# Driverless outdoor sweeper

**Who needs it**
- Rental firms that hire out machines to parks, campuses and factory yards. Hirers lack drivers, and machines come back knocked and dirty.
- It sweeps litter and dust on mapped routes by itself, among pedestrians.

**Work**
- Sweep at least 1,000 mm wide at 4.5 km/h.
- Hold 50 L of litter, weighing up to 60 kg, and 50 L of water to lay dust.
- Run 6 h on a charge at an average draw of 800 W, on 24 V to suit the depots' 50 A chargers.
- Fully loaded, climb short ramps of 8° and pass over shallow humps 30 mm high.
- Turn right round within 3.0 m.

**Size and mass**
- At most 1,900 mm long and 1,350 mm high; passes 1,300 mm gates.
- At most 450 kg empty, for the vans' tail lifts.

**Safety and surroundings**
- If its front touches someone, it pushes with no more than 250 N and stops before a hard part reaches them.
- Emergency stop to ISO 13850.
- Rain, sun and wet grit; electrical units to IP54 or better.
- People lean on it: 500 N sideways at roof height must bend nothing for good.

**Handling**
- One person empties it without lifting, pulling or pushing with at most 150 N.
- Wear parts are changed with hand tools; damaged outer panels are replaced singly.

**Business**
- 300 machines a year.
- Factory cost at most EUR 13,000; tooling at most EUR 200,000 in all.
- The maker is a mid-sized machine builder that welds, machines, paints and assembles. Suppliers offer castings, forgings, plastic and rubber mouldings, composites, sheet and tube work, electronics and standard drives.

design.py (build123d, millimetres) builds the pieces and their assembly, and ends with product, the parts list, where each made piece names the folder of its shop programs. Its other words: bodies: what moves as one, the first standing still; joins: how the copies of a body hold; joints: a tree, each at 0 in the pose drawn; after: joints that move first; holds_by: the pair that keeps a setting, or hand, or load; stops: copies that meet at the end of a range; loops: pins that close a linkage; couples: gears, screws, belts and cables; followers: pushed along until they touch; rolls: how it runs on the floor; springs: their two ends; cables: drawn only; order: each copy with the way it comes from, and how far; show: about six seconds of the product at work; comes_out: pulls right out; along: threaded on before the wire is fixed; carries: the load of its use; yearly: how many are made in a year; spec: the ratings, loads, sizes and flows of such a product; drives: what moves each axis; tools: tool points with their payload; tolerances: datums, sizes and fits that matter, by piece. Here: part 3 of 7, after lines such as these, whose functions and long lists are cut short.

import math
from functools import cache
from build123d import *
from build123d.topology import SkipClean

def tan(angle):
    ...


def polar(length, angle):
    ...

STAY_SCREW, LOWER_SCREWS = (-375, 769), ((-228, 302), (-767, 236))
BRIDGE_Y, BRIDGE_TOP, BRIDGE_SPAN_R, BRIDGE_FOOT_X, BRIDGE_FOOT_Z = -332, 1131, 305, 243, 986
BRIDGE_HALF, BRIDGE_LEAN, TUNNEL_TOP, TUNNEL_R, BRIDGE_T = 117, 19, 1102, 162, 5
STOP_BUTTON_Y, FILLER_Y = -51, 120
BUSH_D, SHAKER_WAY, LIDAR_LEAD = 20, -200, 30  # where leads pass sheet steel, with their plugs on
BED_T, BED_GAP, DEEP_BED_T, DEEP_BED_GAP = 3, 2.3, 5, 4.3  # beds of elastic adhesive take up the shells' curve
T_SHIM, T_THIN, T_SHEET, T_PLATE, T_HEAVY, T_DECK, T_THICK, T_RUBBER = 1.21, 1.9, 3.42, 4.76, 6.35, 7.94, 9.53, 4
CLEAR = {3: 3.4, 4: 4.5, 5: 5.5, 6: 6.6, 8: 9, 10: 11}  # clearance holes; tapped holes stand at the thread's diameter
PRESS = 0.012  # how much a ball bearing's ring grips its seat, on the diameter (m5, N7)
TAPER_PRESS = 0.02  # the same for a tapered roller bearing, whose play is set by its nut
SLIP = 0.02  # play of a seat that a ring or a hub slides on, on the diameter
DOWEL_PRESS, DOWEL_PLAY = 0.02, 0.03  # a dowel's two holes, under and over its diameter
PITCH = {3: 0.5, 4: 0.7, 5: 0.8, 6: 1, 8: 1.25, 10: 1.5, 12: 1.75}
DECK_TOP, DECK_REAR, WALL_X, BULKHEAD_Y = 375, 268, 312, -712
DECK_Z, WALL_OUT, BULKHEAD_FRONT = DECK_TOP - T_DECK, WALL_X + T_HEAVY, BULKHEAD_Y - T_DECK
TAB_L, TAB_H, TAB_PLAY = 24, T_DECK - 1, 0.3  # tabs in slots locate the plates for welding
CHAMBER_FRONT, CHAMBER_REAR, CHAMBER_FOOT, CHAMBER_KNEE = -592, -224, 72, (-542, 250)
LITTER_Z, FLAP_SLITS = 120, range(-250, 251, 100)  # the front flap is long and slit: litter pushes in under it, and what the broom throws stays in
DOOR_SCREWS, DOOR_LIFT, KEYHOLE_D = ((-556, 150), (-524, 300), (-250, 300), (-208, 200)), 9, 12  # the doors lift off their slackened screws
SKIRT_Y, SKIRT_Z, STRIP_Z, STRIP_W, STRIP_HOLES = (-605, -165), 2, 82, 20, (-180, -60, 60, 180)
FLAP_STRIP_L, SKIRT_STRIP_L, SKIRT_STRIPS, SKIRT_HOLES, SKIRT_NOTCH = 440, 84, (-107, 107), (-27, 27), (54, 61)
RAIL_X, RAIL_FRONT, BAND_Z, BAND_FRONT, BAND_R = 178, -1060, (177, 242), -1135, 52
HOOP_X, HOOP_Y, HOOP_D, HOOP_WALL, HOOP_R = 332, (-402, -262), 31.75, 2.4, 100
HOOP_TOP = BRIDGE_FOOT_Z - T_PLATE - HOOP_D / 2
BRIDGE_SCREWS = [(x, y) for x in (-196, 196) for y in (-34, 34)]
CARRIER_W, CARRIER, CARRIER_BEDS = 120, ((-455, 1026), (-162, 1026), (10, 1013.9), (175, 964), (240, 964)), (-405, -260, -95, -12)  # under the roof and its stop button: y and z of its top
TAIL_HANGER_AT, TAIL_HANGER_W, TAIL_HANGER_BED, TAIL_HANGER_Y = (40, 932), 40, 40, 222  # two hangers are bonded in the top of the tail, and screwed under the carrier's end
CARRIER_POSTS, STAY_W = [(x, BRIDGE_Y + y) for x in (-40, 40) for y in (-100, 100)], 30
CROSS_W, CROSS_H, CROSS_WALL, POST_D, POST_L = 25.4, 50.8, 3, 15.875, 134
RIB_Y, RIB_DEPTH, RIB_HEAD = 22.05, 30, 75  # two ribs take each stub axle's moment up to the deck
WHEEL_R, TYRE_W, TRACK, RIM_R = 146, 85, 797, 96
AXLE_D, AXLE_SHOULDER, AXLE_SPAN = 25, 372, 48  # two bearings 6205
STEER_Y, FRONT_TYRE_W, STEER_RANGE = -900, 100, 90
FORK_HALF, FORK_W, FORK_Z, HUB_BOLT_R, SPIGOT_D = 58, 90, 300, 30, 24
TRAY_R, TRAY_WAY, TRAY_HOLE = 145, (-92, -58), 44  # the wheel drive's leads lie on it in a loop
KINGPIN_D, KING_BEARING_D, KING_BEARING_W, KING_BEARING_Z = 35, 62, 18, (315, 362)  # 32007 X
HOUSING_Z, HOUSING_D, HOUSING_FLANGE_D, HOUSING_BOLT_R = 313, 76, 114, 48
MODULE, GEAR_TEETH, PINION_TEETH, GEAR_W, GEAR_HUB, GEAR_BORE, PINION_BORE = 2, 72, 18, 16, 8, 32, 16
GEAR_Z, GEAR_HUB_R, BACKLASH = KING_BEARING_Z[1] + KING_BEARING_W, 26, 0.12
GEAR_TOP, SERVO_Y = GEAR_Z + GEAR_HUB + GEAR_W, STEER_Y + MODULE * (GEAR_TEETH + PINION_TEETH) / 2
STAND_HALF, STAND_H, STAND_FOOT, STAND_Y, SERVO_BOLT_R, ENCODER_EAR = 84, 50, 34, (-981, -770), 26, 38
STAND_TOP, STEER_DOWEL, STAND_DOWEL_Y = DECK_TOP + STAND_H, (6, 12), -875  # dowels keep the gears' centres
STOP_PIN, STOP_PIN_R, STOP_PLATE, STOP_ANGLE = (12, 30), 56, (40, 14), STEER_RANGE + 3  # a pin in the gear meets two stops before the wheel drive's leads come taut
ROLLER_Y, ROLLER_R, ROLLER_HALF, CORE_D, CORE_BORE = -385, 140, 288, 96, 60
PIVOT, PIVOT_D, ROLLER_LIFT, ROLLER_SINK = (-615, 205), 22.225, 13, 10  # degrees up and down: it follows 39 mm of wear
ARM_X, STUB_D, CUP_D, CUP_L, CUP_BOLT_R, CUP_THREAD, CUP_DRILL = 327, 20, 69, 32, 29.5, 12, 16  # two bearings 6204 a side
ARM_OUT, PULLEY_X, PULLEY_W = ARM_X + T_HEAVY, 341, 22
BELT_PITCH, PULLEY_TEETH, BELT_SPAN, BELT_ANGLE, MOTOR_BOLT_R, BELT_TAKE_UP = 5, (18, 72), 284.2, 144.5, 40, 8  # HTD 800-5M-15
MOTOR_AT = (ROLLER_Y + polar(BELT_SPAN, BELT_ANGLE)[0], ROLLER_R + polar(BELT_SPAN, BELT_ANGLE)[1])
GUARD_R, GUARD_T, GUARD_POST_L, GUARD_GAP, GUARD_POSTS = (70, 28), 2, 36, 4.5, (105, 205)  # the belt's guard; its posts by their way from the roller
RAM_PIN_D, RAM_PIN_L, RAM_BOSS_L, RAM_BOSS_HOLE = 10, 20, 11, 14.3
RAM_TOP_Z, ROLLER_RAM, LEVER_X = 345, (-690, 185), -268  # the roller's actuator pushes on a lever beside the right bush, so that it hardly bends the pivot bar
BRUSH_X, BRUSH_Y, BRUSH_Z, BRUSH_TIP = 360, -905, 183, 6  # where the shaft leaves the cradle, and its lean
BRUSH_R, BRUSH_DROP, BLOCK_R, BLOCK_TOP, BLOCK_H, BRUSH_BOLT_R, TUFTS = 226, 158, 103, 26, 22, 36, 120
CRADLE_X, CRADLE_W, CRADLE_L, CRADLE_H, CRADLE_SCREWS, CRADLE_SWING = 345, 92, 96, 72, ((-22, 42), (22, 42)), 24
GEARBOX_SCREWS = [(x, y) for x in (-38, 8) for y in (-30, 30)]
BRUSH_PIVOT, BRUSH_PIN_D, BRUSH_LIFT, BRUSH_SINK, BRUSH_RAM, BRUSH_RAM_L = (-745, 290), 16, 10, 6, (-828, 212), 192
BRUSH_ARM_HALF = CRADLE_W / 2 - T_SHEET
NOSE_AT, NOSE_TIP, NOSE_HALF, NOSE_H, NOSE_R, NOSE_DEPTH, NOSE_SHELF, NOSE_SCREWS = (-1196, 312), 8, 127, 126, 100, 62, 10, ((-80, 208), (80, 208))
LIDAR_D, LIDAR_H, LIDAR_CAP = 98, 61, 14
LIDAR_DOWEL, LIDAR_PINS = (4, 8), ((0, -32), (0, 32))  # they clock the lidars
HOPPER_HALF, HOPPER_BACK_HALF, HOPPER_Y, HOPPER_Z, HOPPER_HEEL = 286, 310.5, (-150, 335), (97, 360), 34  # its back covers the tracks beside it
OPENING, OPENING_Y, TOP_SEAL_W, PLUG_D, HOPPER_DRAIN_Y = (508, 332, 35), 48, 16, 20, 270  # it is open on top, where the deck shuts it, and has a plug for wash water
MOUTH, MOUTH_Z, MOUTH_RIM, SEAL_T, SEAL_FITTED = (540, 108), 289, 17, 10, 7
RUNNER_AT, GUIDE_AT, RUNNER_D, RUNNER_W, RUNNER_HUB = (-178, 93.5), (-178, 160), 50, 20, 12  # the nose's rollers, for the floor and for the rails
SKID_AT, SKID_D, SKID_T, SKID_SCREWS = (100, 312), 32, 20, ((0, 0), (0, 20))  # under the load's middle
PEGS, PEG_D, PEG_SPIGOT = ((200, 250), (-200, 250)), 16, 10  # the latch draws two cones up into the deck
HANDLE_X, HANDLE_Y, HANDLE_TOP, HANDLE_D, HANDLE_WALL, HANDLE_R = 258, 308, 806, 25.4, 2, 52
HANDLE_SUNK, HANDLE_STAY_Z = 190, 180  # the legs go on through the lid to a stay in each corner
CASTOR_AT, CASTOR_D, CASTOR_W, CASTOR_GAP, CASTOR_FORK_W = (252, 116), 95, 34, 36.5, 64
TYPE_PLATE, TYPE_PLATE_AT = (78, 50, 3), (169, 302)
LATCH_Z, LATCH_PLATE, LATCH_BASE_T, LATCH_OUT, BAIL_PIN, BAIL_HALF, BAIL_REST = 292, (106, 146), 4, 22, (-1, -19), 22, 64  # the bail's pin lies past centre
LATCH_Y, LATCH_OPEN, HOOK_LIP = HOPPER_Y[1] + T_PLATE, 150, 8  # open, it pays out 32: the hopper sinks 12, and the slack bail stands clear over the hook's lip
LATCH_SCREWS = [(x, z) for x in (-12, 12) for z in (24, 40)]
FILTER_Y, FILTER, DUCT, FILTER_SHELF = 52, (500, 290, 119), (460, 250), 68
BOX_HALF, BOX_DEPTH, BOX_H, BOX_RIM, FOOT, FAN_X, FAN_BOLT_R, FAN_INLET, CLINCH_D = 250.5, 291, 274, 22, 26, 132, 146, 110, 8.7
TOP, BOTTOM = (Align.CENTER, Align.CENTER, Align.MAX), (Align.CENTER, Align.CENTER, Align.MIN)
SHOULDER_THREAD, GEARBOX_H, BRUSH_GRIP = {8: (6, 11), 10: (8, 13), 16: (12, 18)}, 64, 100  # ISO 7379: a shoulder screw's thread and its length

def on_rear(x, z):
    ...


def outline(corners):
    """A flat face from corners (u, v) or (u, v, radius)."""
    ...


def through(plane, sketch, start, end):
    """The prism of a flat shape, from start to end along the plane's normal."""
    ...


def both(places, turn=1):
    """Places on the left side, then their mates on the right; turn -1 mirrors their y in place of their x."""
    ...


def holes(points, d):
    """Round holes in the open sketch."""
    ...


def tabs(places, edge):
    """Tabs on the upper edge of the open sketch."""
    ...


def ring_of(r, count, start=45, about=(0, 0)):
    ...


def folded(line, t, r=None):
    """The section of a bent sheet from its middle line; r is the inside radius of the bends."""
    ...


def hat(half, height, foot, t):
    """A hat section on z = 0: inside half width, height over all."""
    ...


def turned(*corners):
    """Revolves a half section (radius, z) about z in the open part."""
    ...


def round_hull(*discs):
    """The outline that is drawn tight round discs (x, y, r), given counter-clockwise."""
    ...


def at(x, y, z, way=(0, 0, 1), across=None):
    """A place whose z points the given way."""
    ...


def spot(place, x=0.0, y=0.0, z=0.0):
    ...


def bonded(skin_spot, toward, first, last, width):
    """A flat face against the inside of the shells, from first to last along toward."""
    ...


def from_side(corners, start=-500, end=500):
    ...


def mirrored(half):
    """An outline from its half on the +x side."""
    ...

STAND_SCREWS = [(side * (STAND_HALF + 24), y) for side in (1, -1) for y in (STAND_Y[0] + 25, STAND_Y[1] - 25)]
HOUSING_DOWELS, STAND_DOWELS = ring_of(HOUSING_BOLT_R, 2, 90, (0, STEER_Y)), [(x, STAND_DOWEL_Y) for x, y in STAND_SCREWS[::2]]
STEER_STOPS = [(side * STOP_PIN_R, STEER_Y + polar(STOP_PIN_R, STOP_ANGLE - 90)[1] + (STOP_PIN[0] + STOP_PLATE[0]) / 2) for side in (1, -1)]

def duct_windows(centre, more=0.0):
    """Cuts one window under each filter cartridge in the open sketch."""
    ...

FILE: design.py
@cache
def make_hoop():
    with BuildPart() as hoop:
        with BuildLine(Plane.XZ) as path:
            FilletPolyline((HOOP_X, 0), (HOOP_X, HOOP_TOP - DECK_Z), (-HOOP_X, HOOP_TOP - DECK_Z), (-HOOP_X, 0), radius=HOOP_R)
        with BuildSketch(Plane.XY.shift_origin((HOOP_X, 0, 0))):
            Circle(HOOP_D / 2)
            Circle(HOOP_D / 2 - HOOP_WALL, mode=Mode.SUBTRACT)
        sweep(path=path.line)
    return hoop.part


def make_roof_plate():
    with BuildPart() as plate:
        with BuildSketch():
            RectangleRounded(2 * BRIDGE_FOOT_X + 10, 2 * BRIDGE_HALF + 6, 15)
            RectangleRounded(220, 90, 25, mode=Mode.SUBTRACT)
            holes([*BRIDGE_SCREWS, *((x, y - BRIDGE_Y) for x, y in CARRIER_POSTS)], CLEAR[6])
            holes([(BRIDGE_SCREWS[-1][0], 0)], BUSH_D)
        extrude(amount=T_PLATE)
    return plate.part


def on_carrier(y):
    """A place on the roof carrier's top."""
    (y0, z0), (y1, z1) = next(run for run in zip(CARRIER, CARRIER[1:]) if y < run[1][0])
    slope = (z1 - z0) / (y1 - y0)
    return at(0, y, z0 + (y - y0) * slope, (0, -slope, 1))


TAIL_HANGER_SCREWS, TAIL_HANGER_Z = [(side * TAIL_HANGER_AT[0], TAIL_HANGER_Y) for side in (1, -1)], CARRIER[-1][1] - T_HEAVY - T_SHEET


def hanger_place():
    """The face of the left hanger that is bonded in the tail; x runs up."""
    point, normal = on_rear(*TAIL_HANGER_AT)
    return bonded((point, Vector(0, normal.Y, normal.Z).normalized()), (0, 0, 1), -TAIL_HANGER_BED / 2, TAIL_HANGER_BED / 2, TAIL_HANGER_W) * Pos(0, 0, -DEEP_BED_GAP)


TAIL_HANGERS = both([hanger_place()])


@cache
def make_tail_hanger():
    foot, way, z = spot(TAIL_HANGERS[0], -TAIL_HANGER_BED / 2, 0, -T_SHEET / 2), Plane(TAIL_HANGERS[0]).x_dir, TAIL_HANGER_Z + T_SHEET / 2
    with BuildPart() as hanger:
        with BuildSketch(Plane.YZ):
            add(folded([(foot.Y, foot.Z), (foot.Y + (z - foot.Z) * way.Y / way.Z, z), (TAIL_HANGER_Y - 16, z)], T_SHEET))
        extrude(amount=TAIL_HANGER_W / 2, both=True)
        with BuildSketch(Plane.XY.offset(TAIL_HANGER_Z)):
            with Locations((0, TAIL_HANGER_Y)):
                SlotCenterToCenter(8, CLEAR[6], rotation=90)
        extrude(amount=T_SHEET, mode=Mode.SUBTRACT)
    return hanger.part


def make_roof_carrier():
    """Bonded under the roof's liner; it takes a blow on the stop button, and a pull on the tail, back to the hoops."""
    with BuildPart() as carrier:
        with BuildSketch(Plane.YZ):
            add(folded([(y, z - T_HEAVY / 2) for y, z in CARRIER], T_HEAVY))
        extrude(amount=CARRIER_W / 2, both=True)
        for x, y, d in ((0, STOP_BUTTON_Y - 1, 38), (0, FILLER_Y - 6, 48), *((x, y, PEG_SPIGOT + TAB_PLAY) for x, y in CARRIER_POSTS), *((x, y, 6) for x, y in TAIL_HANGER_SCREWS)):
            with Locations(on_carrier(y) * Pos(x, 0)):
                Cylinder(d / 2, 4 * T_HEAVY, mode=Mode.SUBTRACT)
    return carrier.part


@cache
def make_carrier_post():
    """Stands on the roof plate at z = 0."""
    top, r, spigot = CARRIER[0][1] - T_HEAVY - BRIDGE_FOOT_Z, POST_D / 2, PEG_SPIGOT / 2
    with BuildPart() as post:
        turned((0, 0), (r - 0.5, 0), (r, 0.5), (r, top), (spigot, top), (spigot, top + 4.5), (spigot - 0.5, top + 5), (0, top + 5))
        add(tapped_hole(6, 14, 18), mode=Mode.SUBTRACT)
    return post.part


@cache
def make_flank_stay():
    """Welded to the front hoop; z = 0 lies on the flank's liner, about the panel's screw."""
    x, z = HOOP_Y[0] - HOOP_D / 2 - T_PLATE / 2 - STAY_SCREW[0], -T_PLATE / 2
    with BuildPart() as stay:
        with BuildSketch(Plane.XZ):
            add(folded([(14, z), (x, z), (x, -90)], T_PLATE))
        extrude(amount=STAY_W / 2, both=True)
        Hole(3, T_PLATE)
    return stay.part


def eye_plate(t, drop, half, bore):
    """A lug with its hole at the origin and its welded edge at y = drop."""
    with BuildPart() as lug:
        with BuildSketch():
            add(outline([(-half - 6, drop), (-half, -half, half - 1), (half, -half, half - 1), (half + 6, drop)]))
            tabs([0], drop)
            holes([(0, 0)], bore)
        extrude(amount=t)
    return lug.part


@cache
def make_actuator_lug():
    return eye_plate(T_HEAVY, DECK_Z - RAM_TOP_Z, 15, RAM_BOSS_HOLE)


@cache
def make_pivot_lug():
    return eye_plate(T_HEAVY, BULKHEAD_FRONT - BRUSH_PIVOT[0], 20, BRUSH_PIN_D + 0.2)


@cache
def make_tapped_pivot_lug():
    return eye_plate(T_THICK, BULKHEAD_FRONT - BRUSH_PIVOT[0], 20, SHOULDER_THREAD[BRUSH_PIN_D][0])


HOOK_Z, HOOK_TIP = 408, LATCH_Y + LATCH_OUT + BAIL_PIN[0] + 10


def make_latch_hook():
    with BuildPart() as hook:
        with BuildSketch(Plane.YZ):
            add(folded([(DECK_REAR, HOOK_Z), (HOOK_TIP - 2, HOOK_Z), (HOOK_TIP + 13, HOOK_Z + HOOK_LIP)], T_PLATE))
        extrude(amount=14, both=True)
    return hook.part


def make_hook_rib():
    top, tip = HOOK_Z - T_PLATE / 2, HOOK_TIP - 8
    with BuildPart() as rib:
        with BuildSketch(Plane.YZ):
            add(outline([(DECK_REAR, DECK_TOP + 2), (DECK_REAR + 20, DECK_TOP + 2, 10), (tip, top - 8, 3), (tip, top), (DECK_REAR, top)]))
        extrude(amount=T_PLATE)
    return rib.part


def make_axle_rib():
    """x = 0 stands on the side plate."""
    foot, knee = WHEEL_R - 34, 2 * WHEEL_R + 13
    with BuildPart() as rib:
        with BuildSketch(Plane.XZ):
            add(outline([(0, foot), (RIB_DEPTH, foot + 14, 8), (RIB_DEPTH, knee, 15), (RIB_HEAD, knee + RIB_HEAD - RIB_DEPTH, 8), (RIB_HEAD, DECK_Z), (0, DECK_Z)]))
        extrude(amount=T_HEAVY)
    return rib.part

def roller_at(swing):
    """The roller's axis, with its arms swung so far up."""
    return ring_of(ROLLER_ARM, 1, ROLLER_ANGLE + swing, PIVOT)[0]


@cache
def make_chamber_door():
    (first, last), ear = SKIRT_Y, STRIP_Z + STRIP_W / 2 + 2
    with BuildPart() as door:
        with BuildSketch(Plane.YZ):
            add(outline([(first, CHAMBER_FOOT, 4), (last, CHAMBER_FOOT, 4), (last, ear, 4), (-198, ear, 6), (-198, 324, 15), (-540, 324, 15), (-540, 240, 10), (-570, 210, 10), (-570, ear, 6), (first, ear, 4)]))
            add(round_hull(*((*roller_at(swing), CUP_D / 2 + 4) for swing in (-2 * ROLLER_SINK, -ROLLER_SINK, 0, ROLLER_LIFT))), mode=Mode.SUBTRACT)  # the slot follows the bearing cup's arc
            with Locations(*((y, z - DOOR_LIFT / 2) for y, z in DOOR_SCREWS)):
                SlotCenterToCenter(DOOR_LIFT, CLEAR[6], rotation=90, mode=Mode.SUBTRACT)
            holes([(y, z - DOOR_LIFT) for y, z in DOOR_SCREWS], KEYHOLE_D)
            holes([(sum(SKIRT_Y) / 2 + strip + y, STRIP_Z) for strip in SKIRT_STRIPS for y in SKIRT_HOLES], CLEAR[6])
        extrude(amount=T_SHEET)
    return door.part


def clamp_strip(length, screws):
    with BuildPart() as strip:
        with BuildSketch():
            RectangleRounded(length, STRIP_W, 3)
            holes([(x, 0) for x in screws], CLEAR[6])
        extrude(amount=T_SHEET)
    return strip.part


@cache
def make_clamp_strip():
    return clamp_strip(FLAP_STRIP_L, STRIP_HOLES)


@cache
def make_skirt_strip():
    return clamp_strip(SKIRT_STRIP_L, SKIRT_HOLES)


def apron(length, drop, t, screws, cuts):
    """A rubber apron, hung by its holes on y = 0."""
    with BuildPart() as rubber:
        with BuildSketch():
            add(outline([(x * length / 2, y, 2) for x, y in ((-1, -drop), (1, -drop), (1, STRIP_W / 2), (-1, STRIP_W / 2))]))
            holes([(x, 0) for x in screws], CLEAR[6])
            add(cuts, mode=Mode.SUBTRACT)
        extrude(amount=t)
    return rubber.part


@cache
def make_side_skirt():
    """Notched for the roller's bearing cup, which sinks as the broom wears."""
    half, low = SKIRT_NOTCH
    notch = mirrored([(half, low - STRIP_Z, 30), (half, STRIP_W)])
    return apron(SKIRT_Y[1] - SKIRT_Y[0], STRIP_Z - SKIRT_Z, T_RUBBER, [strip + x for strip in SKIRT_STRIPS for x in SKIRT_HOLES], [notch])


def make_chamber_flap():
    slits = [Pos(x, -STRIP_Z) * SlotOverall(110, 5, rotation=90) for x in FLAP_SLITS]
    return apron(2 * WALL_X - 2, STRIP_Z - SKIRT_Z, T_RUBBER, STRIP_HOLES, slits)


def make_litter_flap():
    slits = [Pos(x, -LITTER_Z) * SlotOverall(150, 4, rotation=90) for x in FLAP_SLITS]
    return apron(2 * WALL_X - 2, LITTER_Z - SKIRT_Z, T_RUBBER, STRIP_HOLES, slits)


# ================================================================ rear wheels
@cache
def make_stub_axle():
    """z runs outward from the side plate's outer face."""
    shoulder = AXLE_SHOULDER - WALL_OUT
    end = shoulder + AXLE_SPAN - 0.5
    with BuildPart() as axle:
        turned((0, -T_HEAVY), (14.5, -T_HEAVY), (15, 0.5 - T_HEAVY), (15, 0), (21.5, 0), (22, 0.5), (22, 14), (16, 30), (16, shoulder), (AXLE_D / 2, shoulder),
               (AXLE_D / 2, end - 1), (AXLE_D / 2 - 1, end), (5, end), (5, end - 26), (4.25, end - 26), (4.25, end - 32), (0, end - 34.5))
    return axle.part


def sleeve(bore, outer, length, edge=0.3):
    with BuildPart() as ring:
        turned((bore / 2, 0), (outer / 2 - edge, 0), (outer / 2, edge), (outer / 2, length - edge), (outer / 2 - edge, length), (bore / 2, length))
    return ring.part


@cache
def make_wheel_spacer():
    return sleeve(AXLE_D + 0.2, 31.5, AXLE_SPAN - 30)


def tyre(width, bore):
    half, r = width / 2, WHEEL_R
    side = [(bore, half - 6), (bore + 3, half - 2), (bore + 12, half - 2), (bore + 13, half), (r - 22, half), (r - 21, half - 1.2), (r - 19, half - 1.2), (r - 18, half), (r - 2, half - 1, 9),
            (r, width / 4 + 2), (r - 4, width / 4 + 1.5), (r - 4, width / 4 - 1.5), (r, width / 4 - 2)]
    with BuildPart() as rubber:
        turned(*side, *((c[0], -c[1], *c[2:]) for c in side[::-1]))
    return rubber.part


@cache
def make_rear_tyre():
    return tyre(TYRE_W, RIM_R)


@cache
def make_rear_rim():
    half, first = TYRE_W / 2, AXLE_SHOULDER - TRACK / 2
    last, bore = first + AXLE_SPAN, (52 - PRESS) / 2  # seats of two 6205 bearings
    with BuildPart() as rim:
        turned((bore, first), (32, first), (32, first + 8), (66, first + 8), (RIM_R - 8, 6 - half), (RIM_R, 6 - half), (RIM_R, half - 6), (RIM_R + 2.9, half - 2), (RIM_R - 3, half - 2, 2), (RIM_R - 7, half - 10, 3),
               (RIM_R - 16, half - 12, 4), (RIM_R - 19, half - 24, 4), (RIM_R - 26, half - 26, 4), (66, first + 20, 6), (34, first + 20, 4), (31, last + 3, 1), (bore, last + 3),
               (bore, last - 15), (22.5, last - 15), (22.5, first + 15), (bore, first + 15))
        with Locations(*((*p, first + 22) for p in ring_of(49, 5))):
            Cylinder(6.5, 6)  # the bolts that draw the rim's halves together
    return rim.part


# ================================================================ steering
def make_fork_top():
    with BuildPart() as plate:
        with BuildSketch():
            RectangleRounded(2 * (FORK_HALF + T_THICK) + 16, FORK_W + 10, 12)
            holes([(0, 0)], 40.3)
        extrude(amount=T_THICK)
    return plate.part


def make_lead_tray():
    """Turns with the fork, and keeps the loop of the wheel drive's leads off the tyre."""
    with BuildPart() as tray:
        with BuildSketch():
            Circle(TRAY_R)
            holes([(0, 0)], HOUSING_D + 10)
            holes([TRAY_WAY], TRAY_HOLE)
        extrude(amount=T_THIN)
    return tray.part


def dropout(depth):
    """Cuts a slot for the wheel drive's spigot, with a flared mouth, in the open sketch."""
    r = SPIGOT_D / 2 + 0.15
    add(mirrored([(r + 7, -depth - 1), (r, 12 - depth), (r, r, r - 0.1)]), mode=Mode.SUBTRACT)


@cache
def make_fork_leg():
    with BuildPart() as leg:
        with BuildSketch():
            top, half = FORK_Z - WHEEL_R, FORK_W / 2
            add(outline([(-half, top), (-half, -half, half - 25), (half, -half, half - 25), (half, top)]))
            holes(ring_of(HUB_BOLT_R, 4), CLEAR[8])
            dropout(half)
        extrude(amount=T_THICK)
    return leg.part


def make_fork_shim():
    """Fills the play that lets the wheel drive into the fork."""
    with BuildPart() as shim:
        with BuildSketch():
            RectangleRounded(FORK_W - 10, FORK_W - 10, 15)
            holes(ring_of(HUB_BOLT_R, 4), CLEAR[8])
            dropout(FORK_W / 2 - 5)
        extrude(amount=T_SHIM)
    return shim.part


PULLEY_KEY, GEAR_KEY = (18, 6, 3.5, 6), (20, 10, 5, 8)  # DIN 6885 A: length, width, depth in the shaft, height
KEY_SHAPES = {size[:2]: SlotOverall(*size[:2]).face() for size in (PULLEY_KEY, GEAR_KEY)}
NUT_H, KING_THREAD, ENCODER_BORE, ENCODER_H, COLLAR_Z, TETHER_T = 9, 30, 25, 26, 31, 0.5
KING_FLAT = (ENCODER_BORE / 2 - 1, STAND_TOP + COLLAR_Z - 4 - FORK_Z)  # x and z: the encoder's set screw finds straight ahead on it


def key_seat(place, length, width, depth, height):
    """Cuts a key's seat; the place lies on the shaft's skin, x along it."""
    add(place * Solid.extrude(Plane.XY.offset(-depth) * KEY_SHAPES[length, width], (0, 0, height)), mode=Mode.SUBTRACT)


KING_KEY = at(GEAR_BORE / 2, 0, GEAR_Z - FORK_Z + 10.5, (1, 0, 0), (0, 0, 1))
KING_PROFILE = [(r, z - FORK_Z) for r, z in (
    (0, FORK_Z), (19.5, FORK_Z), (20, FORK_Z + 0.5), (20, FORK_Z + T_THICK), (22, FORK_Z + T_THICK), (22, KING_BEARING_Z[0]), ((KINGPIN_D + TAPER_PRESS) / 2, KING_BEARING_Z[0]),
    ((KINGPIN_D + TAPER_PRESS) / 2, KING_BEARING_Z[0] + KING_BEARING_W), ((KINGPIN_D - SLIP) / 2, KING_BEARING_Z[0] + KING_BEARING_W + 2), ((KINGPIN_D - SLIP) / 2, GEAR_Z - 2), (KINGPIN_D / 2 - 1, GEAR_Z - 1),
    (GEAR_BORE / 2 - 0.01, GEAR_Z - 1), (GEAR_BORE / 2 - 0.01, GEAR_TOP - 3.15), (KING_THREAD / 2 - 1.2, GEAR_TOP - 3.15), (KING_THREAD / 2 - 1.2, GEAR_TOP), (KING_THREAD / 2, GEAR_TOP), (KING_THREAD / 2, GEAR_TOP + 9),
    (KING_THREAD / 2 - 1, GEAR_TOP + 10), (ENCODER_BORE / 2 - 0.02, GEAR_TOP + 10), (ENCODER_BORE / 2 - 0.02, STAND_TOP + COLLAR_Z + 5), (ENCODER_BORE / 2 - 1, STAND_TOP + COLLAR_Z + 6), (0, STAND_TOP + COLLAR_Z + 6))]


def make_kingpin():
    with BuildPart() as pin:
        turned(*KING_PROFILE)
        key_seat(KING_KEY, *GEAR_KEY)
        with Locations((KING_FLAT[0], 0, KING_FLAT[1])):
            Box(5, ENCODER_BORE, 20, align=(Align.MIN, Align.CENTER, Align.MIN), mode=Mode.SUBTRACT)
    return pin.part


def make_steering_housing():
    low, high, top, flange = KING_BEARING_Z[0] + KING_BEARING_W - HOUSING_Z, KING_BEARING_Z[1] - HOUSING_Z, GEAR_Z - HOUSING_Z, DECK_Z - HOUSING_Z
    r, seat_r = HOUSING_D / 2, (KING_BEARING_D - TAPER_PRESS) / 2
    with BuildPart() as housing:
        turned((seat_r + 1, 0), (r - 1, 0), (r, 1), (r, flange - 12), (HOUSING_FLANGE_D / 2, flange - 12), (HOUSING_FLANGE_D / 2, flange), (r, flange), (r, top - 1), (r - 1, top), (seat_r + 1, top), (seat_r, top - 1),
               (seat_r, high), (27.5, high), (27.5, low), (seat_r, low), (seat_r, 1))
        with Locations(*((*p, flange) for p in ring_of(HOUSING_BOLT_R, 4))):
            Hole(4, 12)
        with Locations(*((x, y - STEER_Y, flange) for x, y in HOUSING_DOWELS)):
            Hole((STEER_DOWEL[0] - DOWEL_PRESS) / 2, 12)
    return housing.part


def gear_outline(teeth):
    """Involute teeth of 20 degrees, the first on +x."""
    pitch_r = MODULE * teeth / 2
    base_r, root_r, tip_r = pitch_r * math.cos(math.radians(20)), pitch_r - 1.25 * MODULE, pitch_r + MODULE
    involute = lambda r: math.degrees(math.sqrt(max((r / base_r) ** 2 - 1, 0)) - math.acos(min(base_r / r, 1)))
    half = lambda r: 90 / teeth - math.degrees(BACKLASH / 2 / pitch_r) + involute(pitch_r) - involute(r)
    start, edges = max(base_r, root_r), []
    for k in range(teeth):
        mid, step = 360 * k / teeth, 360 / teeth
        for hand in (-1, 1):
            edges.append(Edge.make_three_point_arc(*(polar(r, mid + hand * half(r)) for r in (start, (start + tip_r) / 2, tip_r))))
            if start > root_r:
                edges.append(Edge.make_line(polar(root_r, mid + hand * half(start)), polar(start, mid + hand * half(start))))
        edges.append(Edge.make_line(polar(tip_r, mid - half(tip_r)), polar(tip_r, mid + half(tip_r))))
        edges.append(Edge.make_line(polar(root_r, mid + half(start)), polar(root_r, mid + step - half(start))))
    return Face(Wire(edges))


def keyed_bore(bore, key_w, key_depth):
    """Cuts a bore along z with its keyway on +x."""
    add(Solid.make_cylinder(bore / 2, 200, Plane.XY.offset(-100)), mode=Mode.SUBTRACT)
    add(Solid.make_box(bore / 2 + key_depth, key_w, 200, Plane((0, -key_w / 2, -100))), mode=Mode.SUBTRACT)


def make_steering_gear():
    with BuildPart() as gear:
        add(Solid.extrude(Plane.XY.offset(GEAR_HUB) * gear_outline(GEAR_TEETH), (0, 0, GEAR_W)))
        Cylinder(GEAR_HUB_R, GEAR_HUB, align=BOTTOM)
        keyed_bore(GEAR_BORE, GEAR_KEY[1], 3.3)
        with Locations((0, -STOP_PIN_R, GEAR_HUB + GEAR_W)):
            Hole((STOP_PIN[0] - DOWEL_PRESS) / 2, GEAR_W)
    return gear.part


def make_steering_pinion():
    with BuildPart() as pinion:
        add(Solid.extrude(gear_outline(PINION_TEETH), (0, 0, GEAR_W + 2)))
        keyed_bore(PINION_BORE, 5, 2.3)
    return pinion.part


def make_servo_stand():
    with BuildPart() as stand:
        with BuildSketch(Plane.XZ.offset(-STAND_Y[1])):
            add(hat(STAND_HALF, STAND_H, STAND_FOOT, T_PLATE))
        extrude(amount=STAND_Y[1] - STAND_Y[0])
        with BuildSketch():
            for points, d in ((STAND_SCREWS, CLEAR[6]), (STAND_DOWELS, STEER_DOWEL[0] - DOWEL_PRESS), ([(0, SERVO_Y)], 36.2), (ring_of(SERVO_BOLT_R, 4, about=(0, SERVO_Y)), CLEAR[5]),
                              ([(0, STEER_Y)], 30), ([(ENCODER_EAR, STEER_Y), (-ENCODER_EAR, STEER_Y)], 4)):
                with Locations(*points):
                    Circle(d / 2)
            with Locations(*STEER_STOPS):
                Rectangle(T_HEAVY + TAB_PLAY, TAB_L + TAB_PLAY)
        extrude(amount=STAND_H, mode=Mode.SUBTRACT)
    return stand.part


@cache
def make_steering_stop():
    """Hangs by its tab under the stand's top; the gear's pin meets its front edge."""
    with BuildPart() as stop:
        with BuildSketch(Plane.YZ):
            Rectangle(*STOP_PLATE, align=(Align.CENTER, Align.MAX))
            tabs([0], 0)
        extrude(amount=T_HEAVY / 2, both=True)
    return stop.part


def make_gear_guard():
    """Shuts one end of the stand, round gear and pinion."""
    with BuildPart() as guard:
        with BuildSketch(Plane.XZ):
            add(mirrored([(STAND_HALF - 0.1, 0.5), (STAND_HALF - 0.1, STAND_H - T_PLATE - 0.1, 6.5)]))
        extrude(amount=T_SHEET)
    return guard.part


# ================================================================ roller broom
ROLLER_ARM, ROLLER_ANGLE = math.hypot(ROLLER_Y - PIVOT[0], ROLLER_R - PIVOT[1]), math.degrees(math.atan2(ROLLER_R - PIVOT[1], ROLLER_Y - PIVOT[0]))
BUSH_FLANGE, BOSS_D, BOSS_L, BOSS_BOLT, BOSS_HOLE = 2.5, 31.75, 34, 24, 8  # bore and cross hole are reamed after welding, in a jig, so that the two arms stay level
BOSS_BORE = 22.27
BOSS_X = WALL_OUT + BUSH_FLANGE + 0.6
LEVER_BOSS_X = LEVER_X + ARM_X - BOSS_X
GUARD_AT = at(ARM_OUT, ROLLER_Y, ROLLER_R, (1, 0, 0), (0, *polar(1, BELT_ANGLE)))


def roller_arm(discs, more=(), slotted=()):
    with BuildPart() as arm:
        with BuildSketch(Plane.YZ):
            add(round_hull(*discs))
            for points, d in (([PIVOT], 32), ([(ROLLER_Y, ROLLER_R)], 40), (ring_of(CUP_BOLT_R, 4, about=(ROLLER_Y, ROLLER_R)), CLEAR[5]), *more):
                holes(points, d)
            for points, d in slotted:  # the motor slides along the belt to tighten it
                with Locations(*points):
                    SlotCenterToCenter(BELT_TAKE_UP, d, rotation=BELT_ANGLE, mode=Mode.SUBTRACT)
        extrude(amount=T_HEAVY)
    return arm.part


def make_drive_arm():
    return roller_arm([(*PIVOT, 30), (ROLLER_Y, ROLLER_R, CUP_D / 2 + 2.5), (*MOTOR_AT, 52)], [([tuple(spot(GUARD_AT, x))[1:] for x in GUARD_POSTS], 5)],
                      [([MOTOR_AT], 51), (ring_of(MOTOR_BOLT_R, 4, BELT_ANGLE + 45, MOTOR_AT), CLEAR[6])])


def make_idler_arm():
    """With one bolt out it comes off the bar, bearings and stub on it, for a change of broom."""
    return roller_arm([(*PIVOT, 28), (ROLLER_Y, ROLLER_R, CUP_D / 2 + 2.5)])


@cache
def make_slot_cover():
    """Welded inside each arm; it shuts the door's slot at every height at which the broom sweeps."""
    with BuildPart() as cover:
        with BuildSketch(Plane.YZ):
            add(round_hull(*((*roller_at(swing), CUP_D / 2 + 10) for swing in (-ROLLER_SINK / 2, ROLLER_SINK, ROLLER_LIFT + ROLLER_SINK))))
            holes([(ROLLER_Y, ROLLER_R)], CUP_D + 1)
        extrude(amount=T_SHEET)
    return cover.part


def make_lift_lever():
    with BuildPart() as lever:
        with BuildSketch(Plane.YZ):
            add(round_hull((*PIVOT, 26), (*ROLLER_RAM, 15)))
            holes([PIVOT], 32)
            holes([ROLLER_RAM], RAM_BOSS_HOLE)
        extrude(amount=T_HEAVY)
    return lever.part


@cache
def make_arm_boss():
    with BuildPart() as boss:
        add(sleeve(BOSS_BORE, BOSS_D, BOSS_L, 0.5))
        with Locations(at(0, 0, BOSS_BOLT, (1, 0, 0))):
            Cylinder(BOSS_HOLE / 2, 40, mode=Mode.SUBTRACT)
    return boss.part


def make_pivot_bar():
    with BuildPart() as bar:
        Cylinder(PIVOT_D / 2, 2 * (BOSS_X + BOSS_L))
        with Locations(*(at(0, 0, side * (BOSS_X + BOSS_BOLT), (1, 0, 0)) for side in (1, -1)), at(0, 0, LEVER_BOSS_X - BOSS_BOLT, (0, 1, 0))):
            Cylinder(BOSS_HOLE / 2, 40, mode=Mode.SUBTRACT)
    return bar.part


@cache
def make_pivot_bush():
    """z = 0 is the face that bears on the side plate."""
    with BuildPart() as bush:
        bore = PIVOT_D / 2 + 0.05
        turned((bore, -12), (12, -12), (12.52, -11), (12.52, 0), (15.5, 0), (15.5, BUSH_FLANGE), (bore + 0.5, BUSH_FLANGE), (bore, BUSH_FLANGE - 0.5))
    return bush.part


@cache
def make_bearing_cup():
    """z = 0 lies on the arm; the cup stands toward the roller."""
    with BuildPart() as cup:
        turned((24, 0), (CUP_D / 2 - 0.5, 0), (CUP_D / 2, 0.5), (CUP_D / 2, CUP_L - 1), (CUP_D / 2 - 1, CUP_L), (20, CUP_L), (20, 28), (23.5, 28), (23.5, 0.5))
        for point in ring_of(CUP_BOLT_R, 4):
            add(Pos(*point) * tapped_hole(5, CUP_THREAD, CUP_DRILL), mode=Mode.SUBTRACT)
    return cup.part


def tapped_hole(d, thread, drill):
    """A blind tapped hole up z, with its drill's point."""
    core = (d - PITCH[d]) / 2
    return Solid.revolve(Plane.XZ * outline([(0, 0), (d / 2, 0), (d / 2, thread), (core, thread), (core, drill), (0, drill + 0.6 * core)]), 360, Axis.Z)


STUB_HEAD, STUB_SLOT, STUB_END = 34, (10, 14), PULLEY_X + PULLEY_W - 0.5
STUB_X = ROLLER_HALF + 4 - STUB_HEAD
STUB_KEY = at(STUB_D / 2, 0, PULLEY_X + PULLEY_W / 2 - STUB_X, (1, 0, 0), (0, 0, 1))
STUB_PROFILE = [(0, 0), (CORE_BORE / 2 - 1.7, 0), (CORE_BORE / 2 - 0.2, 1.5), (CORE_BORE / 2 - 0.2, STUB_HEAD), (13, STUB_HEAD), (13, ARM_X - 28 - STUB_X), ((STUB_D + PRESS) / 2, ARM_X - 28 - STUB_X),
                ((STUB_D + PRESS) / 2, ARM_X - STUB_X), ((STUB_D - SLIP) / 2, ARM_X + 2 - STUB_X), ((STUB_D - SLIP) / 2, STUB_END - STUB_X - 0.7), (STUB_D / 2 - 0.7, STUB_END - STUB_X), (0, STUB_END - STUB_X)]


@cache
def make_roller_stub():
    """The head sits in the broom's core, and its slot takes the core's two teeth."""
    with BuildPart() as stub:
        turned(*STUB_PROFILE)
        Box(CORE_BORE, STUB_SLOT[0], STUB_SLOT[1], align=BOTTOM, mode=Mode.SUBTRACT)
        key_seat(STUB_KEY, *PULLEY_KEY)
        add(at(0, 0, STUB_END - STUB_X, (0, 0, -1)) * tapped_hole(6, 17, 21), mode=Mode.SUBTRACT)
    return stub.part


def make_pulley_spacer():
    return sleeve(STUB_D + 0.1, 26, PULLEY_X - ARM_X)


def make_idler_collar():
    return sleeve(STUB_D + 0.1, 26, PULLEY_X + PULLEY_W - ARM_X)


@cache
def make_actuator_boss():
    """z = 0 is welded to the plate; it is tapped through for the actuator's pin."""
    core, spigot, r = SHOULDER_THREAD[RAM_PIN_D][0] / 2, RAM_BOSS_HOLE / 2 - 0.15, 9
    with BuildPart() as boss:
        turned((core, -5), (spigot - 0.5, -5), (spigot, -4.5), (spigot, 0), (r, 0), (r, RAM_BOSS_L - 0.5), (r - 0.5, RAM_BOSS_L), (core, RAM_BOSS_L))
    return boss.part


def make_roller_broom():
    with BuildPart() as broom:
        Cylinder(CORE_D / 2, 2 * ROLLER_HALF)
        Cylinder(CORE_D / 2 - 8, 2 * STUB_X - 4, mode=Mode.SUBTRACT)
        Cylinder(CORE_BORE / 2, 2 * ROLLER_HALF, mode=Mode.SUBTRACT)
        half, root = STUB_SLOT[0] / 2 - 0.15, STUB_X - 0.1
        tooth = mirrored([(half, root), (half, root + STUB_SLOT[1] - 5), (1, root + STUB_SLOT[1])])  # pointed, so that it finds the far stub's slot
        add([Rot(0, flip, turn) * through(Plane.YZ, tooth, CORE_BORE / 2 - 12, CORE_BORE / 2 + 2) for flip in (0, 180) for turn in (0, 180)])
        rows = []
        for k in range(10):
            step, count = 48, 11
            comb = [(CORE_D / 2 - 3, -step * count / 2 + (k % 2 - 0.5) * step / 2)]
            for j in range(count):
                z = comb[0][1] + j * step
                comb += [(CORE_D / 2 + 2, z + 14), (ROLLER_R - 0.3, z + 3), (ROLLER_R - 0.3, z + step - 3), (CORE_D / 2 + 2, z + step - 14)]
            comb.append((CORE_D / 2 - 3, comb[0][1] + count * step))
            rows.append(Rot(0, 0, 36 * k) * through(Plane.XZ, outline(comb), -5, 5))
        add(rows)
    return broom.part


def pulley(teeth, bore, key_w, key_depth):
    r = teeth * BELT_PITCH / math.tau - 0.57
    with BuildPart() as wheel:
        turned((0, 0), (r + 3, 0), (r + 3, 1.5), (r, 2), (r, PULLEY_W - 2), (r + 3, PULLEY_W - 1.5), (r + 3, PULLEY_W), (0, PULLEY_W))
        keyed_bore(bore, key_w, key_depth)
    return wheel.part


def make_motor_pulley():
    return pulley(PULLEY_TEETH[0], 12, 4, 1.8)


def make_roller_pulley():
    return pulley(PULLEY_TEETH[1], STUB_D, PULLEY_KEY[1], 2.8)


def guard_body(depth=0.0, foot=GUARD_GAP):
    """z = 0 lies on the drive arm, x runs from the roller to the motor."""
    top = GUARD_POST_L + GUARD_T - depth
    with BuildPart() as body:
        for z in (foot, top):
            with BuildSketch(Plane.XY.offset(z)):
                add(round_hull(*((x, 0, r - depth - z * tan(3)) for x, r in zip((0, BELT_SPAN), GUARD_R))))
        loft(ruled=True)
        fillet(body.faces().sort_by(Axis.Z)[-1].edges(), 6 - depth)
    return body.part


def make_belt_guard():
    with BuildPart() as guard:
        add(guard_body())
        add(guard_body(GUARD_T, 0), mode=Mode.SUBTRACT)
        with Locations(*((x, 0, GUARD_POST_L + GUARD_T) for x in GUARD_POSTS)):
            Hole(CLEAR[5] / 2, GUARD_T)
    return guard.part


def make_guard_back():
    """Welded on the drive arm; it shuts the belt's guard from behind."""
    with BuildPart() as back:
        with BuildSketch(Plane.YZ):
            add(round_hull((ROLLER_Y, ROLLER_R, GUARD_R[0]), (*MOTOR_AT, GUARD_R[1])))
            for points, d in (([(ROLLER_Y, ROLLER_R)], CUP_D + 2), ([MOTOR_AT], 102), ([tuple(spot(GUARD_AT, x))[1:] for x in GUARD_POSTS], 14)):
                holes(points, d)
        extrude(amount=T_THIN)
    return back.part


def make_belt():
    small, large = (teeth * BELT_PITCH / math.tau - 0.57 for teeth in PULLEY_TEETH)
    with BuildPart() as belt:
        with BuildSketch(Plane.YZ):
            add(round_hull((*MOTOR_AT, small + 2.4), (ROLLER_Y, ROLLER_R, large + 2.4)))
            add(round_hull((*MOTOR_AT, small + 0.02), (ROLLER_Y, ROLLER_R, large + 0.02)), mode=Mode.SUBTRACT)
        extrude(amount=7.5, both=True)
    return belt.part


# ================================================================ side brushes
def brush_at(side):
    """On the brush's axis, under the cradle."""
    return Pos(side * BRUSH_X, BRUSH_Y, BRUSH_Z) * Rot(BRUSH_TIP, 0, 0)


def cradle_at(side):
    return brush_at(side) * Pos(side * (CRADLE_X - BRUSH_X), 0, 0) * Rot(0, 0, 90 - 90 * side)


@cache
def make_brush_arm():
    """One cheek of the arm."""
    point = lambda y, z: tuple(spot(brush_at(1), 0, y, z))[1:]
    with BuildPart() as cheek:
        with BuildSketch(Plane.YZ):
            add(round_hull((*BRUSH_PIVOT, 22), (*point(-24, 54), 20), (*point(-24, 34), 20), (*BRUSH_RAM, 18)))
            holes([BRUSH_PIVOT], 25.7)
            holes([point(y, z) for y, z in CRADLE_SCREWS], 6)
            holes([BRUSH_RAM], RAM_BOSS_HOLE)
        extrude(amount=T_HEAVY)
    return cheek.part


BRUSH_TUBE_L = 2 * BRUSH_ARM_HALF + 5


@cache
def make_brush_pivot_tube():
    return sleeve(BRUSH_PIN_D + 2, 25.4, BRUSH_TUBE_L, 0.5)


@cache
def make_brush_cradle():
    x = CRADLE_W / 2 - T_SHEET / 2
    with BuildPart() as cradle:
        with BuildSketch(Plane.XZ):
            add(folded([(-x, CRADLE_H), (-x, T_SHEET / 2), (x, T_SHEET / 2), (x, CRADLE_H)], T_SHEET))
        extrude(amount=CRADLE_L / 2, both=True)
        with BuildSketch(Plane.YZ):  # the slots let the brush's lean be set
            for y, z in CRADLE_SCREWS:
                reach, angle = math.hypot(y, z - CRADLE_SWING), math.degrees(math.atan2(z - CRADLE_SWING, y))
                SlotArc(Edge.make_circle(reach, Plane((0, CRADLE_SWING, 0)), angle - 22, angle + 22), CLEAR[6])
        extrude(amount=CRADLE_W, both=True, mode=Mode.SUBTRACT)
        with BuildSketch():
            with Locations((BRUSH_X - CRADLE_X, 0)):
                Circle(14)
            with Locations(*((x + BRUSH_X - CRADLE_X, y) for x, y in GEARBOX_SCREWS)):
                Circle(CLEAR[5] / 2)
        extrude(amount=T_SHEET, mode=Mode.SUBTRACT)
    return cradle.part


HUB_GAP, HUB_FLANGE = 5, 10


@cache
def make_brush_hub():
    """z = 0 is the face that the brush is screwed to."""
    top = BLOCK_TOP + HUB_FLANGE - HUB_GAP
    with BuildPart() as hub:
        turned((0, 0), (44, 0), (44, HUB_FLANGE - 0.5), (43.5, HUB_FLANGE), (18, HUB_FLANGE), (18, top - 1), (17, top), (0, top))
        keyed_bore(PINION_BORE, 5, 2.3)
        with Locations(*((*p, HUB_FLANGE) for p in ring_of(BRUSH_BOLT_R, 3, 60))):
            Hole(3, HUB_FLANGE)
    return hub.part


@cache
def make_side_brush():
    """Block and bristles; z = 0 lies on the hub."""
    top, foot, tips = HUB_FLANGE, HUB_FLANGE - BLOCK_H, BLOCK_TOP + HUB_FLANGE - BRUSH_DROP
    with BuildPart() as brush:
        turned((17, 0), (44.3, 0), (44.3, top), (BLOCK_R, top - 5, 7), (BLOCK_R, foot), (62, foot), (56, -6), (17, -6))
        with Locations(*ring_of(BRUSH_BOLT_R, 3, 60)):
            Cylinder(CLEAR[6] / 2, 20, mode=Mode.SUBTRACT)
        tuft = Solid.revolve(Plane.XZ * outline([(BLOCK_R - 18, foot + 2), (BLOCK_R - 6, foot + 2), (BRUSH_R, tips), (BRUSH_R - 22, tips)]), 360 / TUFTS - 0.35, Axis.Z)
        add([Rot(0, 0, 360 * k / TUFTS) * tuft for k in range(TUFTS)])
    return brush.part


# ================================================================ nose lidar
NOSE = Pos(0, *NOSE_AT) * Rot(NOSE_TIP, 0, 0)  # on the lidar's axis, at the top of the lid


def nose_back(z):
    """How far behind the lidar's axis the nose band's face lies, at that height over the lid."""
    return (BAND_FRONT - NOSE_AT[0]) / math.cos(math.radians(NOSE_TIP)) + z * tan(NOSE_TIP)


def make_nose_cover():
    x, y = NOSE_HALF - T_THIN / 2, T_THIN / 2 - NOSE_DEPTH
    with BuildPart() as cover:
        with BuildSketch(Plane.XY.offset(-NOSE_H)):
            add(folded([(x, 80), (x, y), (-x, y), (-x, 80)], T_THIN, NOSE_R))
        extrude(amount=NOSE_H)
        add(from_side([(nose_back(z) + back, z) for z, back in ((10, -0.3), (-NOSE_H - 10, -0.3), (-NOSE_H - 10, 100), (10, 100))]), mode=Mode.SUBTRACT)
    return cover.part


def make_nose_lid():
    inset = T_THIN + 0.1
    with BuildPart() as lid:
        with BuildSketch(Plane.XY.offset(-T_THIN)):
            add(mirrored([(NOSE_HALF - inset, inset - NOSE_DEPTH, NOSE_R - 0.1), (NOSE_HALF - inset, nose_back(0) - 1)]))
            with Locations((0, NOSE_DEPTH)):
                SlotCenterToCenter(2 * NOSE_DEPTH, LIDAR_D + 5, rotation=90, mode=Mode.SUBTRACT)
        extrude(amount=T_THIN)
    return lid.part


def make_nose_bracket():
    """Drawn in the nose's own lean: the shelf lies square to the lidar."""
    shelf, half = -NOSE_SHELF - T_PLATE / 2, NOSE_HALF - T_THIN - 0.1
    back = lambda z: (nose_back(z) - T_PLATE / 2 / math.cos(math.radians(NOSE_TIP)), z)
    with BuildPart() as bracket:
        with BuildSketch(Plane.YZ):
            add(folded([back(6 - NOSE_H), back(shelf), (-42, shelf)], T_PLATE))
        extrude(amount=half, both=True)
        with BuildSketch(Plane.XY.offset(-NOSE_H - 10)):
            add(mirrored([(50, -42, 10), (half, 36), (half, 100)]))
        extrude(amount=NOSE_H + 10, mode=Mode.INTERSECT)
        with Locations((0, 0, shelf)):
            Cylinder(CLEAR[6] / 2, 2 * T_PLATE, mode=Mode.SUBTRACT)
            with Locations((LIDAR_LEAD, 0)):
                Cylinder(BUSH_D / 2, 2 * T_PLATE, mode=Mode.SUBTRACT)
            with Locations(*LIDAR_PINS):
                Cylinder((LIDAR_DOWEL[0] - DOWEL_PRESS) / 2, 2 * T_PLATE, mode=Mode.SUBTRACT)
        with Locations(*(NOSE.inverse() * at(x, BAND_FRONT, z, (0, 1, 0)) for x, z in NOSE_SCREWS)):
            Cylinder(CLEAR[8] / 2, 3 * T_PLATE, mode=Mode.SUBTRACT)
    return bracket.part


# ================================================================ hopper
def hopper_line(inset):
    (front, rear), (low, high) = HOPPER_Y, HOPPER_Z
    heel = HOPPER_HEEL - inset * (2 - math.sqrt(2))
    return [(front + inset, high - T_THIN), (front + inset, low + inset), (rear - inset - heel, low + inset), (rear - inset, low + inset + heel), (rear - inset, high - T_THIN)]

def make_hopper_tub():
    line = hopper_line(T_THIN / 2)
    with BuildPart() as tub:
        with BuildSketch(Plane.YZ):
            add(folded(line, T_THIN))
        extrude(amount=HOPPER_HALF - T_THIN, both=True)
        with BuildSketch(Plane.YZ):  # heel and back reach on over the tracks
            add(folded([tuple(v + 2 * T_THIN for v in line[2]), *line[3:]], T_THIN))
        extrude(amount=HOPPER_BACK_HALF, both=True)
        with BuildSketch(Plane.XZ.offset(-HOPPER_Y[0])):
            with Locations((0, MOUTH_Z)):
                RectangleRounded(*MOUTH, 10)
        extrude(amount=2 * T_THIN, both=True, mode=Mode.SUBTRACT)
        with Locations((0, HOPPER_DRAIN_Y, HOPPER_Z[0] + T_THIN)):
            Hole(PLUG_D / 2, T_THIN)
    return tub.part


@cache
def make_hopper_side():
    """It butts on the inside of heel and back."""
    (lip, toe), inside = hopper_line(0)[:2], hopper_line(T_THIN + 0.05)[2:]
    sole = (inside[0][0] - T_THIN - 0.05, toe[1])
    with BuildPart() as side:
        with BuildSketch(Plane.YZ):
            add(outline([lip, (*toe, 3.5), (*sole, 3.5), (*inside[1], 3.5), inside[2]]))
            holes([(SKID_AT[0] + y, SKID_AT[1] + z) for y, z in SKID_SCREWS], CLEAR[6])
        extrude(amount=T_THIN)
    return side.part


def make_hopper_lid():
    """A rim round the open top, for the seal to lie on; behind the deck it covers the hopper and carries the handle."""
    front, rear = HOPPER_Y
    with BuildPart() as lid:
        with BuildSketch():
            add(mirrored([(HOPPER_HALF, front), (HOPPER_HALF, DECK_REAR + 8, 3), (HOPPER_BACK_HALF, DECK_REAR + 8, 3), (HOPPER_BACK_HALF, rear)]))
            with Locations((0, OPENING_Y)):
                RectangleRounded(*OPENING, mode=Mode.SUBTRACT)
            holes([(HANDLE_X, HANDLE_Y), (-HANDLE_X, HANDLE_Y)], HANDLE_D + 0.4)
            holes(PEGS, PEG_SPIGOT + TAB_PLAY)
        extrude(amount=T_THIN)
    return lid.part


def make_type_plate():
    with BuildPart() as plate:
        with BuildSketch():
            RectangleRounded(*TYPE_PLATE)
        extrude(amount=T_SHIM)
    return plate.part


def skid_plate(t, hole):
    with BuildPart() as plate:
        with BuildSketch():
            with Locations((0, SKID_SCREWS[1][1] / 2)):
                SlotCenterToCenter(SKID_SCREWS[1][1], SKID_D, rotation=90)
            holes(SKID_SCREWS, hole)
        extrude(amount=t)
    return plate.part


@cache
def make_hopper_skid():
    """It is screwed on from inside the hopper, and turned over when its sole is worn."""
    return skid_plate(SKID_T, 6)


@cache
def make_skid_backing():
    return skid_plate(T_SHEET, CLEAR[6])


@cache
def make_hopper_peg():
    """z = 0 lies on the lid; its shoulder sets the squeeze of the seal."""
    top, r, spigot = DECK_Z - HOPPER_Z[1] - 0.03, PEG_D / 2, PEG_SPIGOT / 2
    with BuildPart() as peg:
        turned((0, -3), (spigot - 0.5, -3), (spigot, -2.5), (spigot, 0), (r + 6, 0), (r + 6, top), (r, top), (r - 5, top + 6), (0, top + 6))
    return peg.part


@cache
def make_hopper_roller_lug():
    """About the floor roller's centre, with the guide roller's over it; welded to the hopper's front."""
    back, r, up = HOPPER_Y[0] - RUNNER_AT[0], 14, GUIDE_AT[1] - RUNNER_AT[1]
    with BuildPart() as lug:
        with BuildSketch(Plane.YZ):
            add(outline([(back, 8), (back, up + 2 * r), (-r, up + r, 12), (-r, -r, 12), (r, -r, 10)]))
            holes([(0, 0), (0, up)], SHOULDER_THREAD[RAM_PIN_D][0])
        extrude(amount=T_THICK)
    return lug.part


def make_hopper_handle():
    top = HANDLE_TOP - HOPPER_Z[1]
    with BuildPart() as handle:
        with BuildLine(Plane.XZ) as path:
            FilletPolyline((HANDLE_X, -HANDLE_SUNK), (HANDLE_X, top), (-HANDLE_X, top), (-HANDLE_X, -HANDLE_SUNK), radius=HANDLE_R)
        with BuildSketch(Plane((HANDLE_X, 0, -HANDLE_SUNK))):
            Circle(HANDLE_D / 2)
            Circle(HANDLE_D / 2 - HANDLE_WALL, mode=Mode.SUBTRACT)
        sweep(path=path.line)
    return handle.part


@cache
def make_handle_stay():
    """About the handle's leg; it is welded to the hopper's side and back."""
    side, back, rim = HOPPER_HALF - T_THIN - HANDLE_X - 0.1, HOPPER_Y[1] - T_THIN - HANDLE_Y - 0.1, HANDLE_D
    with BuildPart() as stay:
        with BuildSketch():
            add(outline([(side, back, 3), (-rim, back), (-rim, -rim, 15), (side, -rim)]))
            holes([(0, 0)], HANDLE_D + 0.4)
        extrude(amount=T_SHEET / 2, both=True)
    return stay.part


def make_hopper_wheel_fork():
    """About the wheel's centre; the axle runs along x."""
    x, top = CASTOR_GAP / 2 + T_SHEET / 2, CASTOR_D / 2 + 7
    with BuildPart() as fork:
        with BuildSketch(Plane.XZ):
            add(folded([(-x - T_SHEET / 2, top), (x, top), (x, -16)], T_SHEET))
        extrude(amount=CASTOR_FORK_W / 2, both=True)
        add(from_side(mirrored([(14, -16, 8), (CASTOR_FORK_W / 2, 30), (CASTOR_FORK_W / 2, top + 5)])), mode=Mode.INTERSECT)
        with Locations(at(0, 0, 0, (1, 0, 0))):
            Cylinder(5.1, CASTOR_GAP + 20, align=BOTTOM, mode=Mode.SUBTRACT)
    return fork.part


@cache
def make_hopper_wheel_pad():
    """A channel that stands on the hopper's side and carries wheel and fork beyond the tracks; about the wheel's centre."""
    web, y = -(CASTOR_GAP + T_SHEET) / 2, (CASTOR_FORK_W - T_SHEET) / 2
    foot, low, high = HOPPER_HALF - HOPPER_BACK_HALF + web - T_SHEET / 2, HOPPER_Z[0] + 2 - CASTOR_AT[1], CASTOR_D / 2 + 7 - T_SHEET / 2
    with BuildPart() as pad:
        with BuildSketch(Plane.XY.offset(low)):
            add(folded([(foot, -y), (web, -y), (web, y), (foot, y)], T_SHEET))
        extrude(amount=high - low)
        with Locations(at(web, 0, 0, (1, 0, 0))):
            Cylinder(4.05, 2 * T_SHEET, mode=Mode.SUBTRACT)
    return pad.part


def make_latch_plate():
    with BuildPart() as plate:
        with BuildSketch():
            with Locations((0, -6)):
                RectangleRounded(*LATCH_PLATE, 3)
            holes(LATCH_SCREWS, 4)
        extrude(amount=T_PLATE)
    return plate.part


def make_mouth_seal():
    with BuildPart() as seal:
        with BuildSketch():
            RectangleRounded(*(size + 2 * MOUTH_RIM for size in MOUTH), 10)
            RectangleRounded(*(size + 2 for size in MOUTH), 11, mode=Mode.SUBTRACT)
        extrude(amount=SEAL_T)
    return seal.part


def make_hopper_seal():
    """Under the deck, round the hopper's open top."""
    w, d, r = OPENING
    with BuildPart() as seal:
        with BuildSketch():
            for more, mode in ((3 + TOP_SEAL_W, Mode.ADD), (3, Mode.SUBTRACT)):
                RectangleRounded(w + 2 * more, d + 2 * more, r + more, mode=mode)
        extrude(amount=-SEAL_T)
    return seal.part


def make_duct_seal():
    with BuildPart() as seal:
        with BuildSketch():
            RectangleRounded(FILTER[0] - 1, FILTER[1] - 1, 30)
            duct_windows(0, 6)
        extrude(amount=-SEAL_T)
    return seal.part


# ================================================================ air, water and electrics
def hood_section(side, *top):
    """A foot and a wall of the filter's hood, and what is bent on from it."""
    y, low = side * (BOX_DEPTH + T_SHEET) / 2, T_SHEET / 2
    return folded([(y + side * FOOT, low), (y, low), *((y + reach, z) for reach, z in top)], T_SHEET)
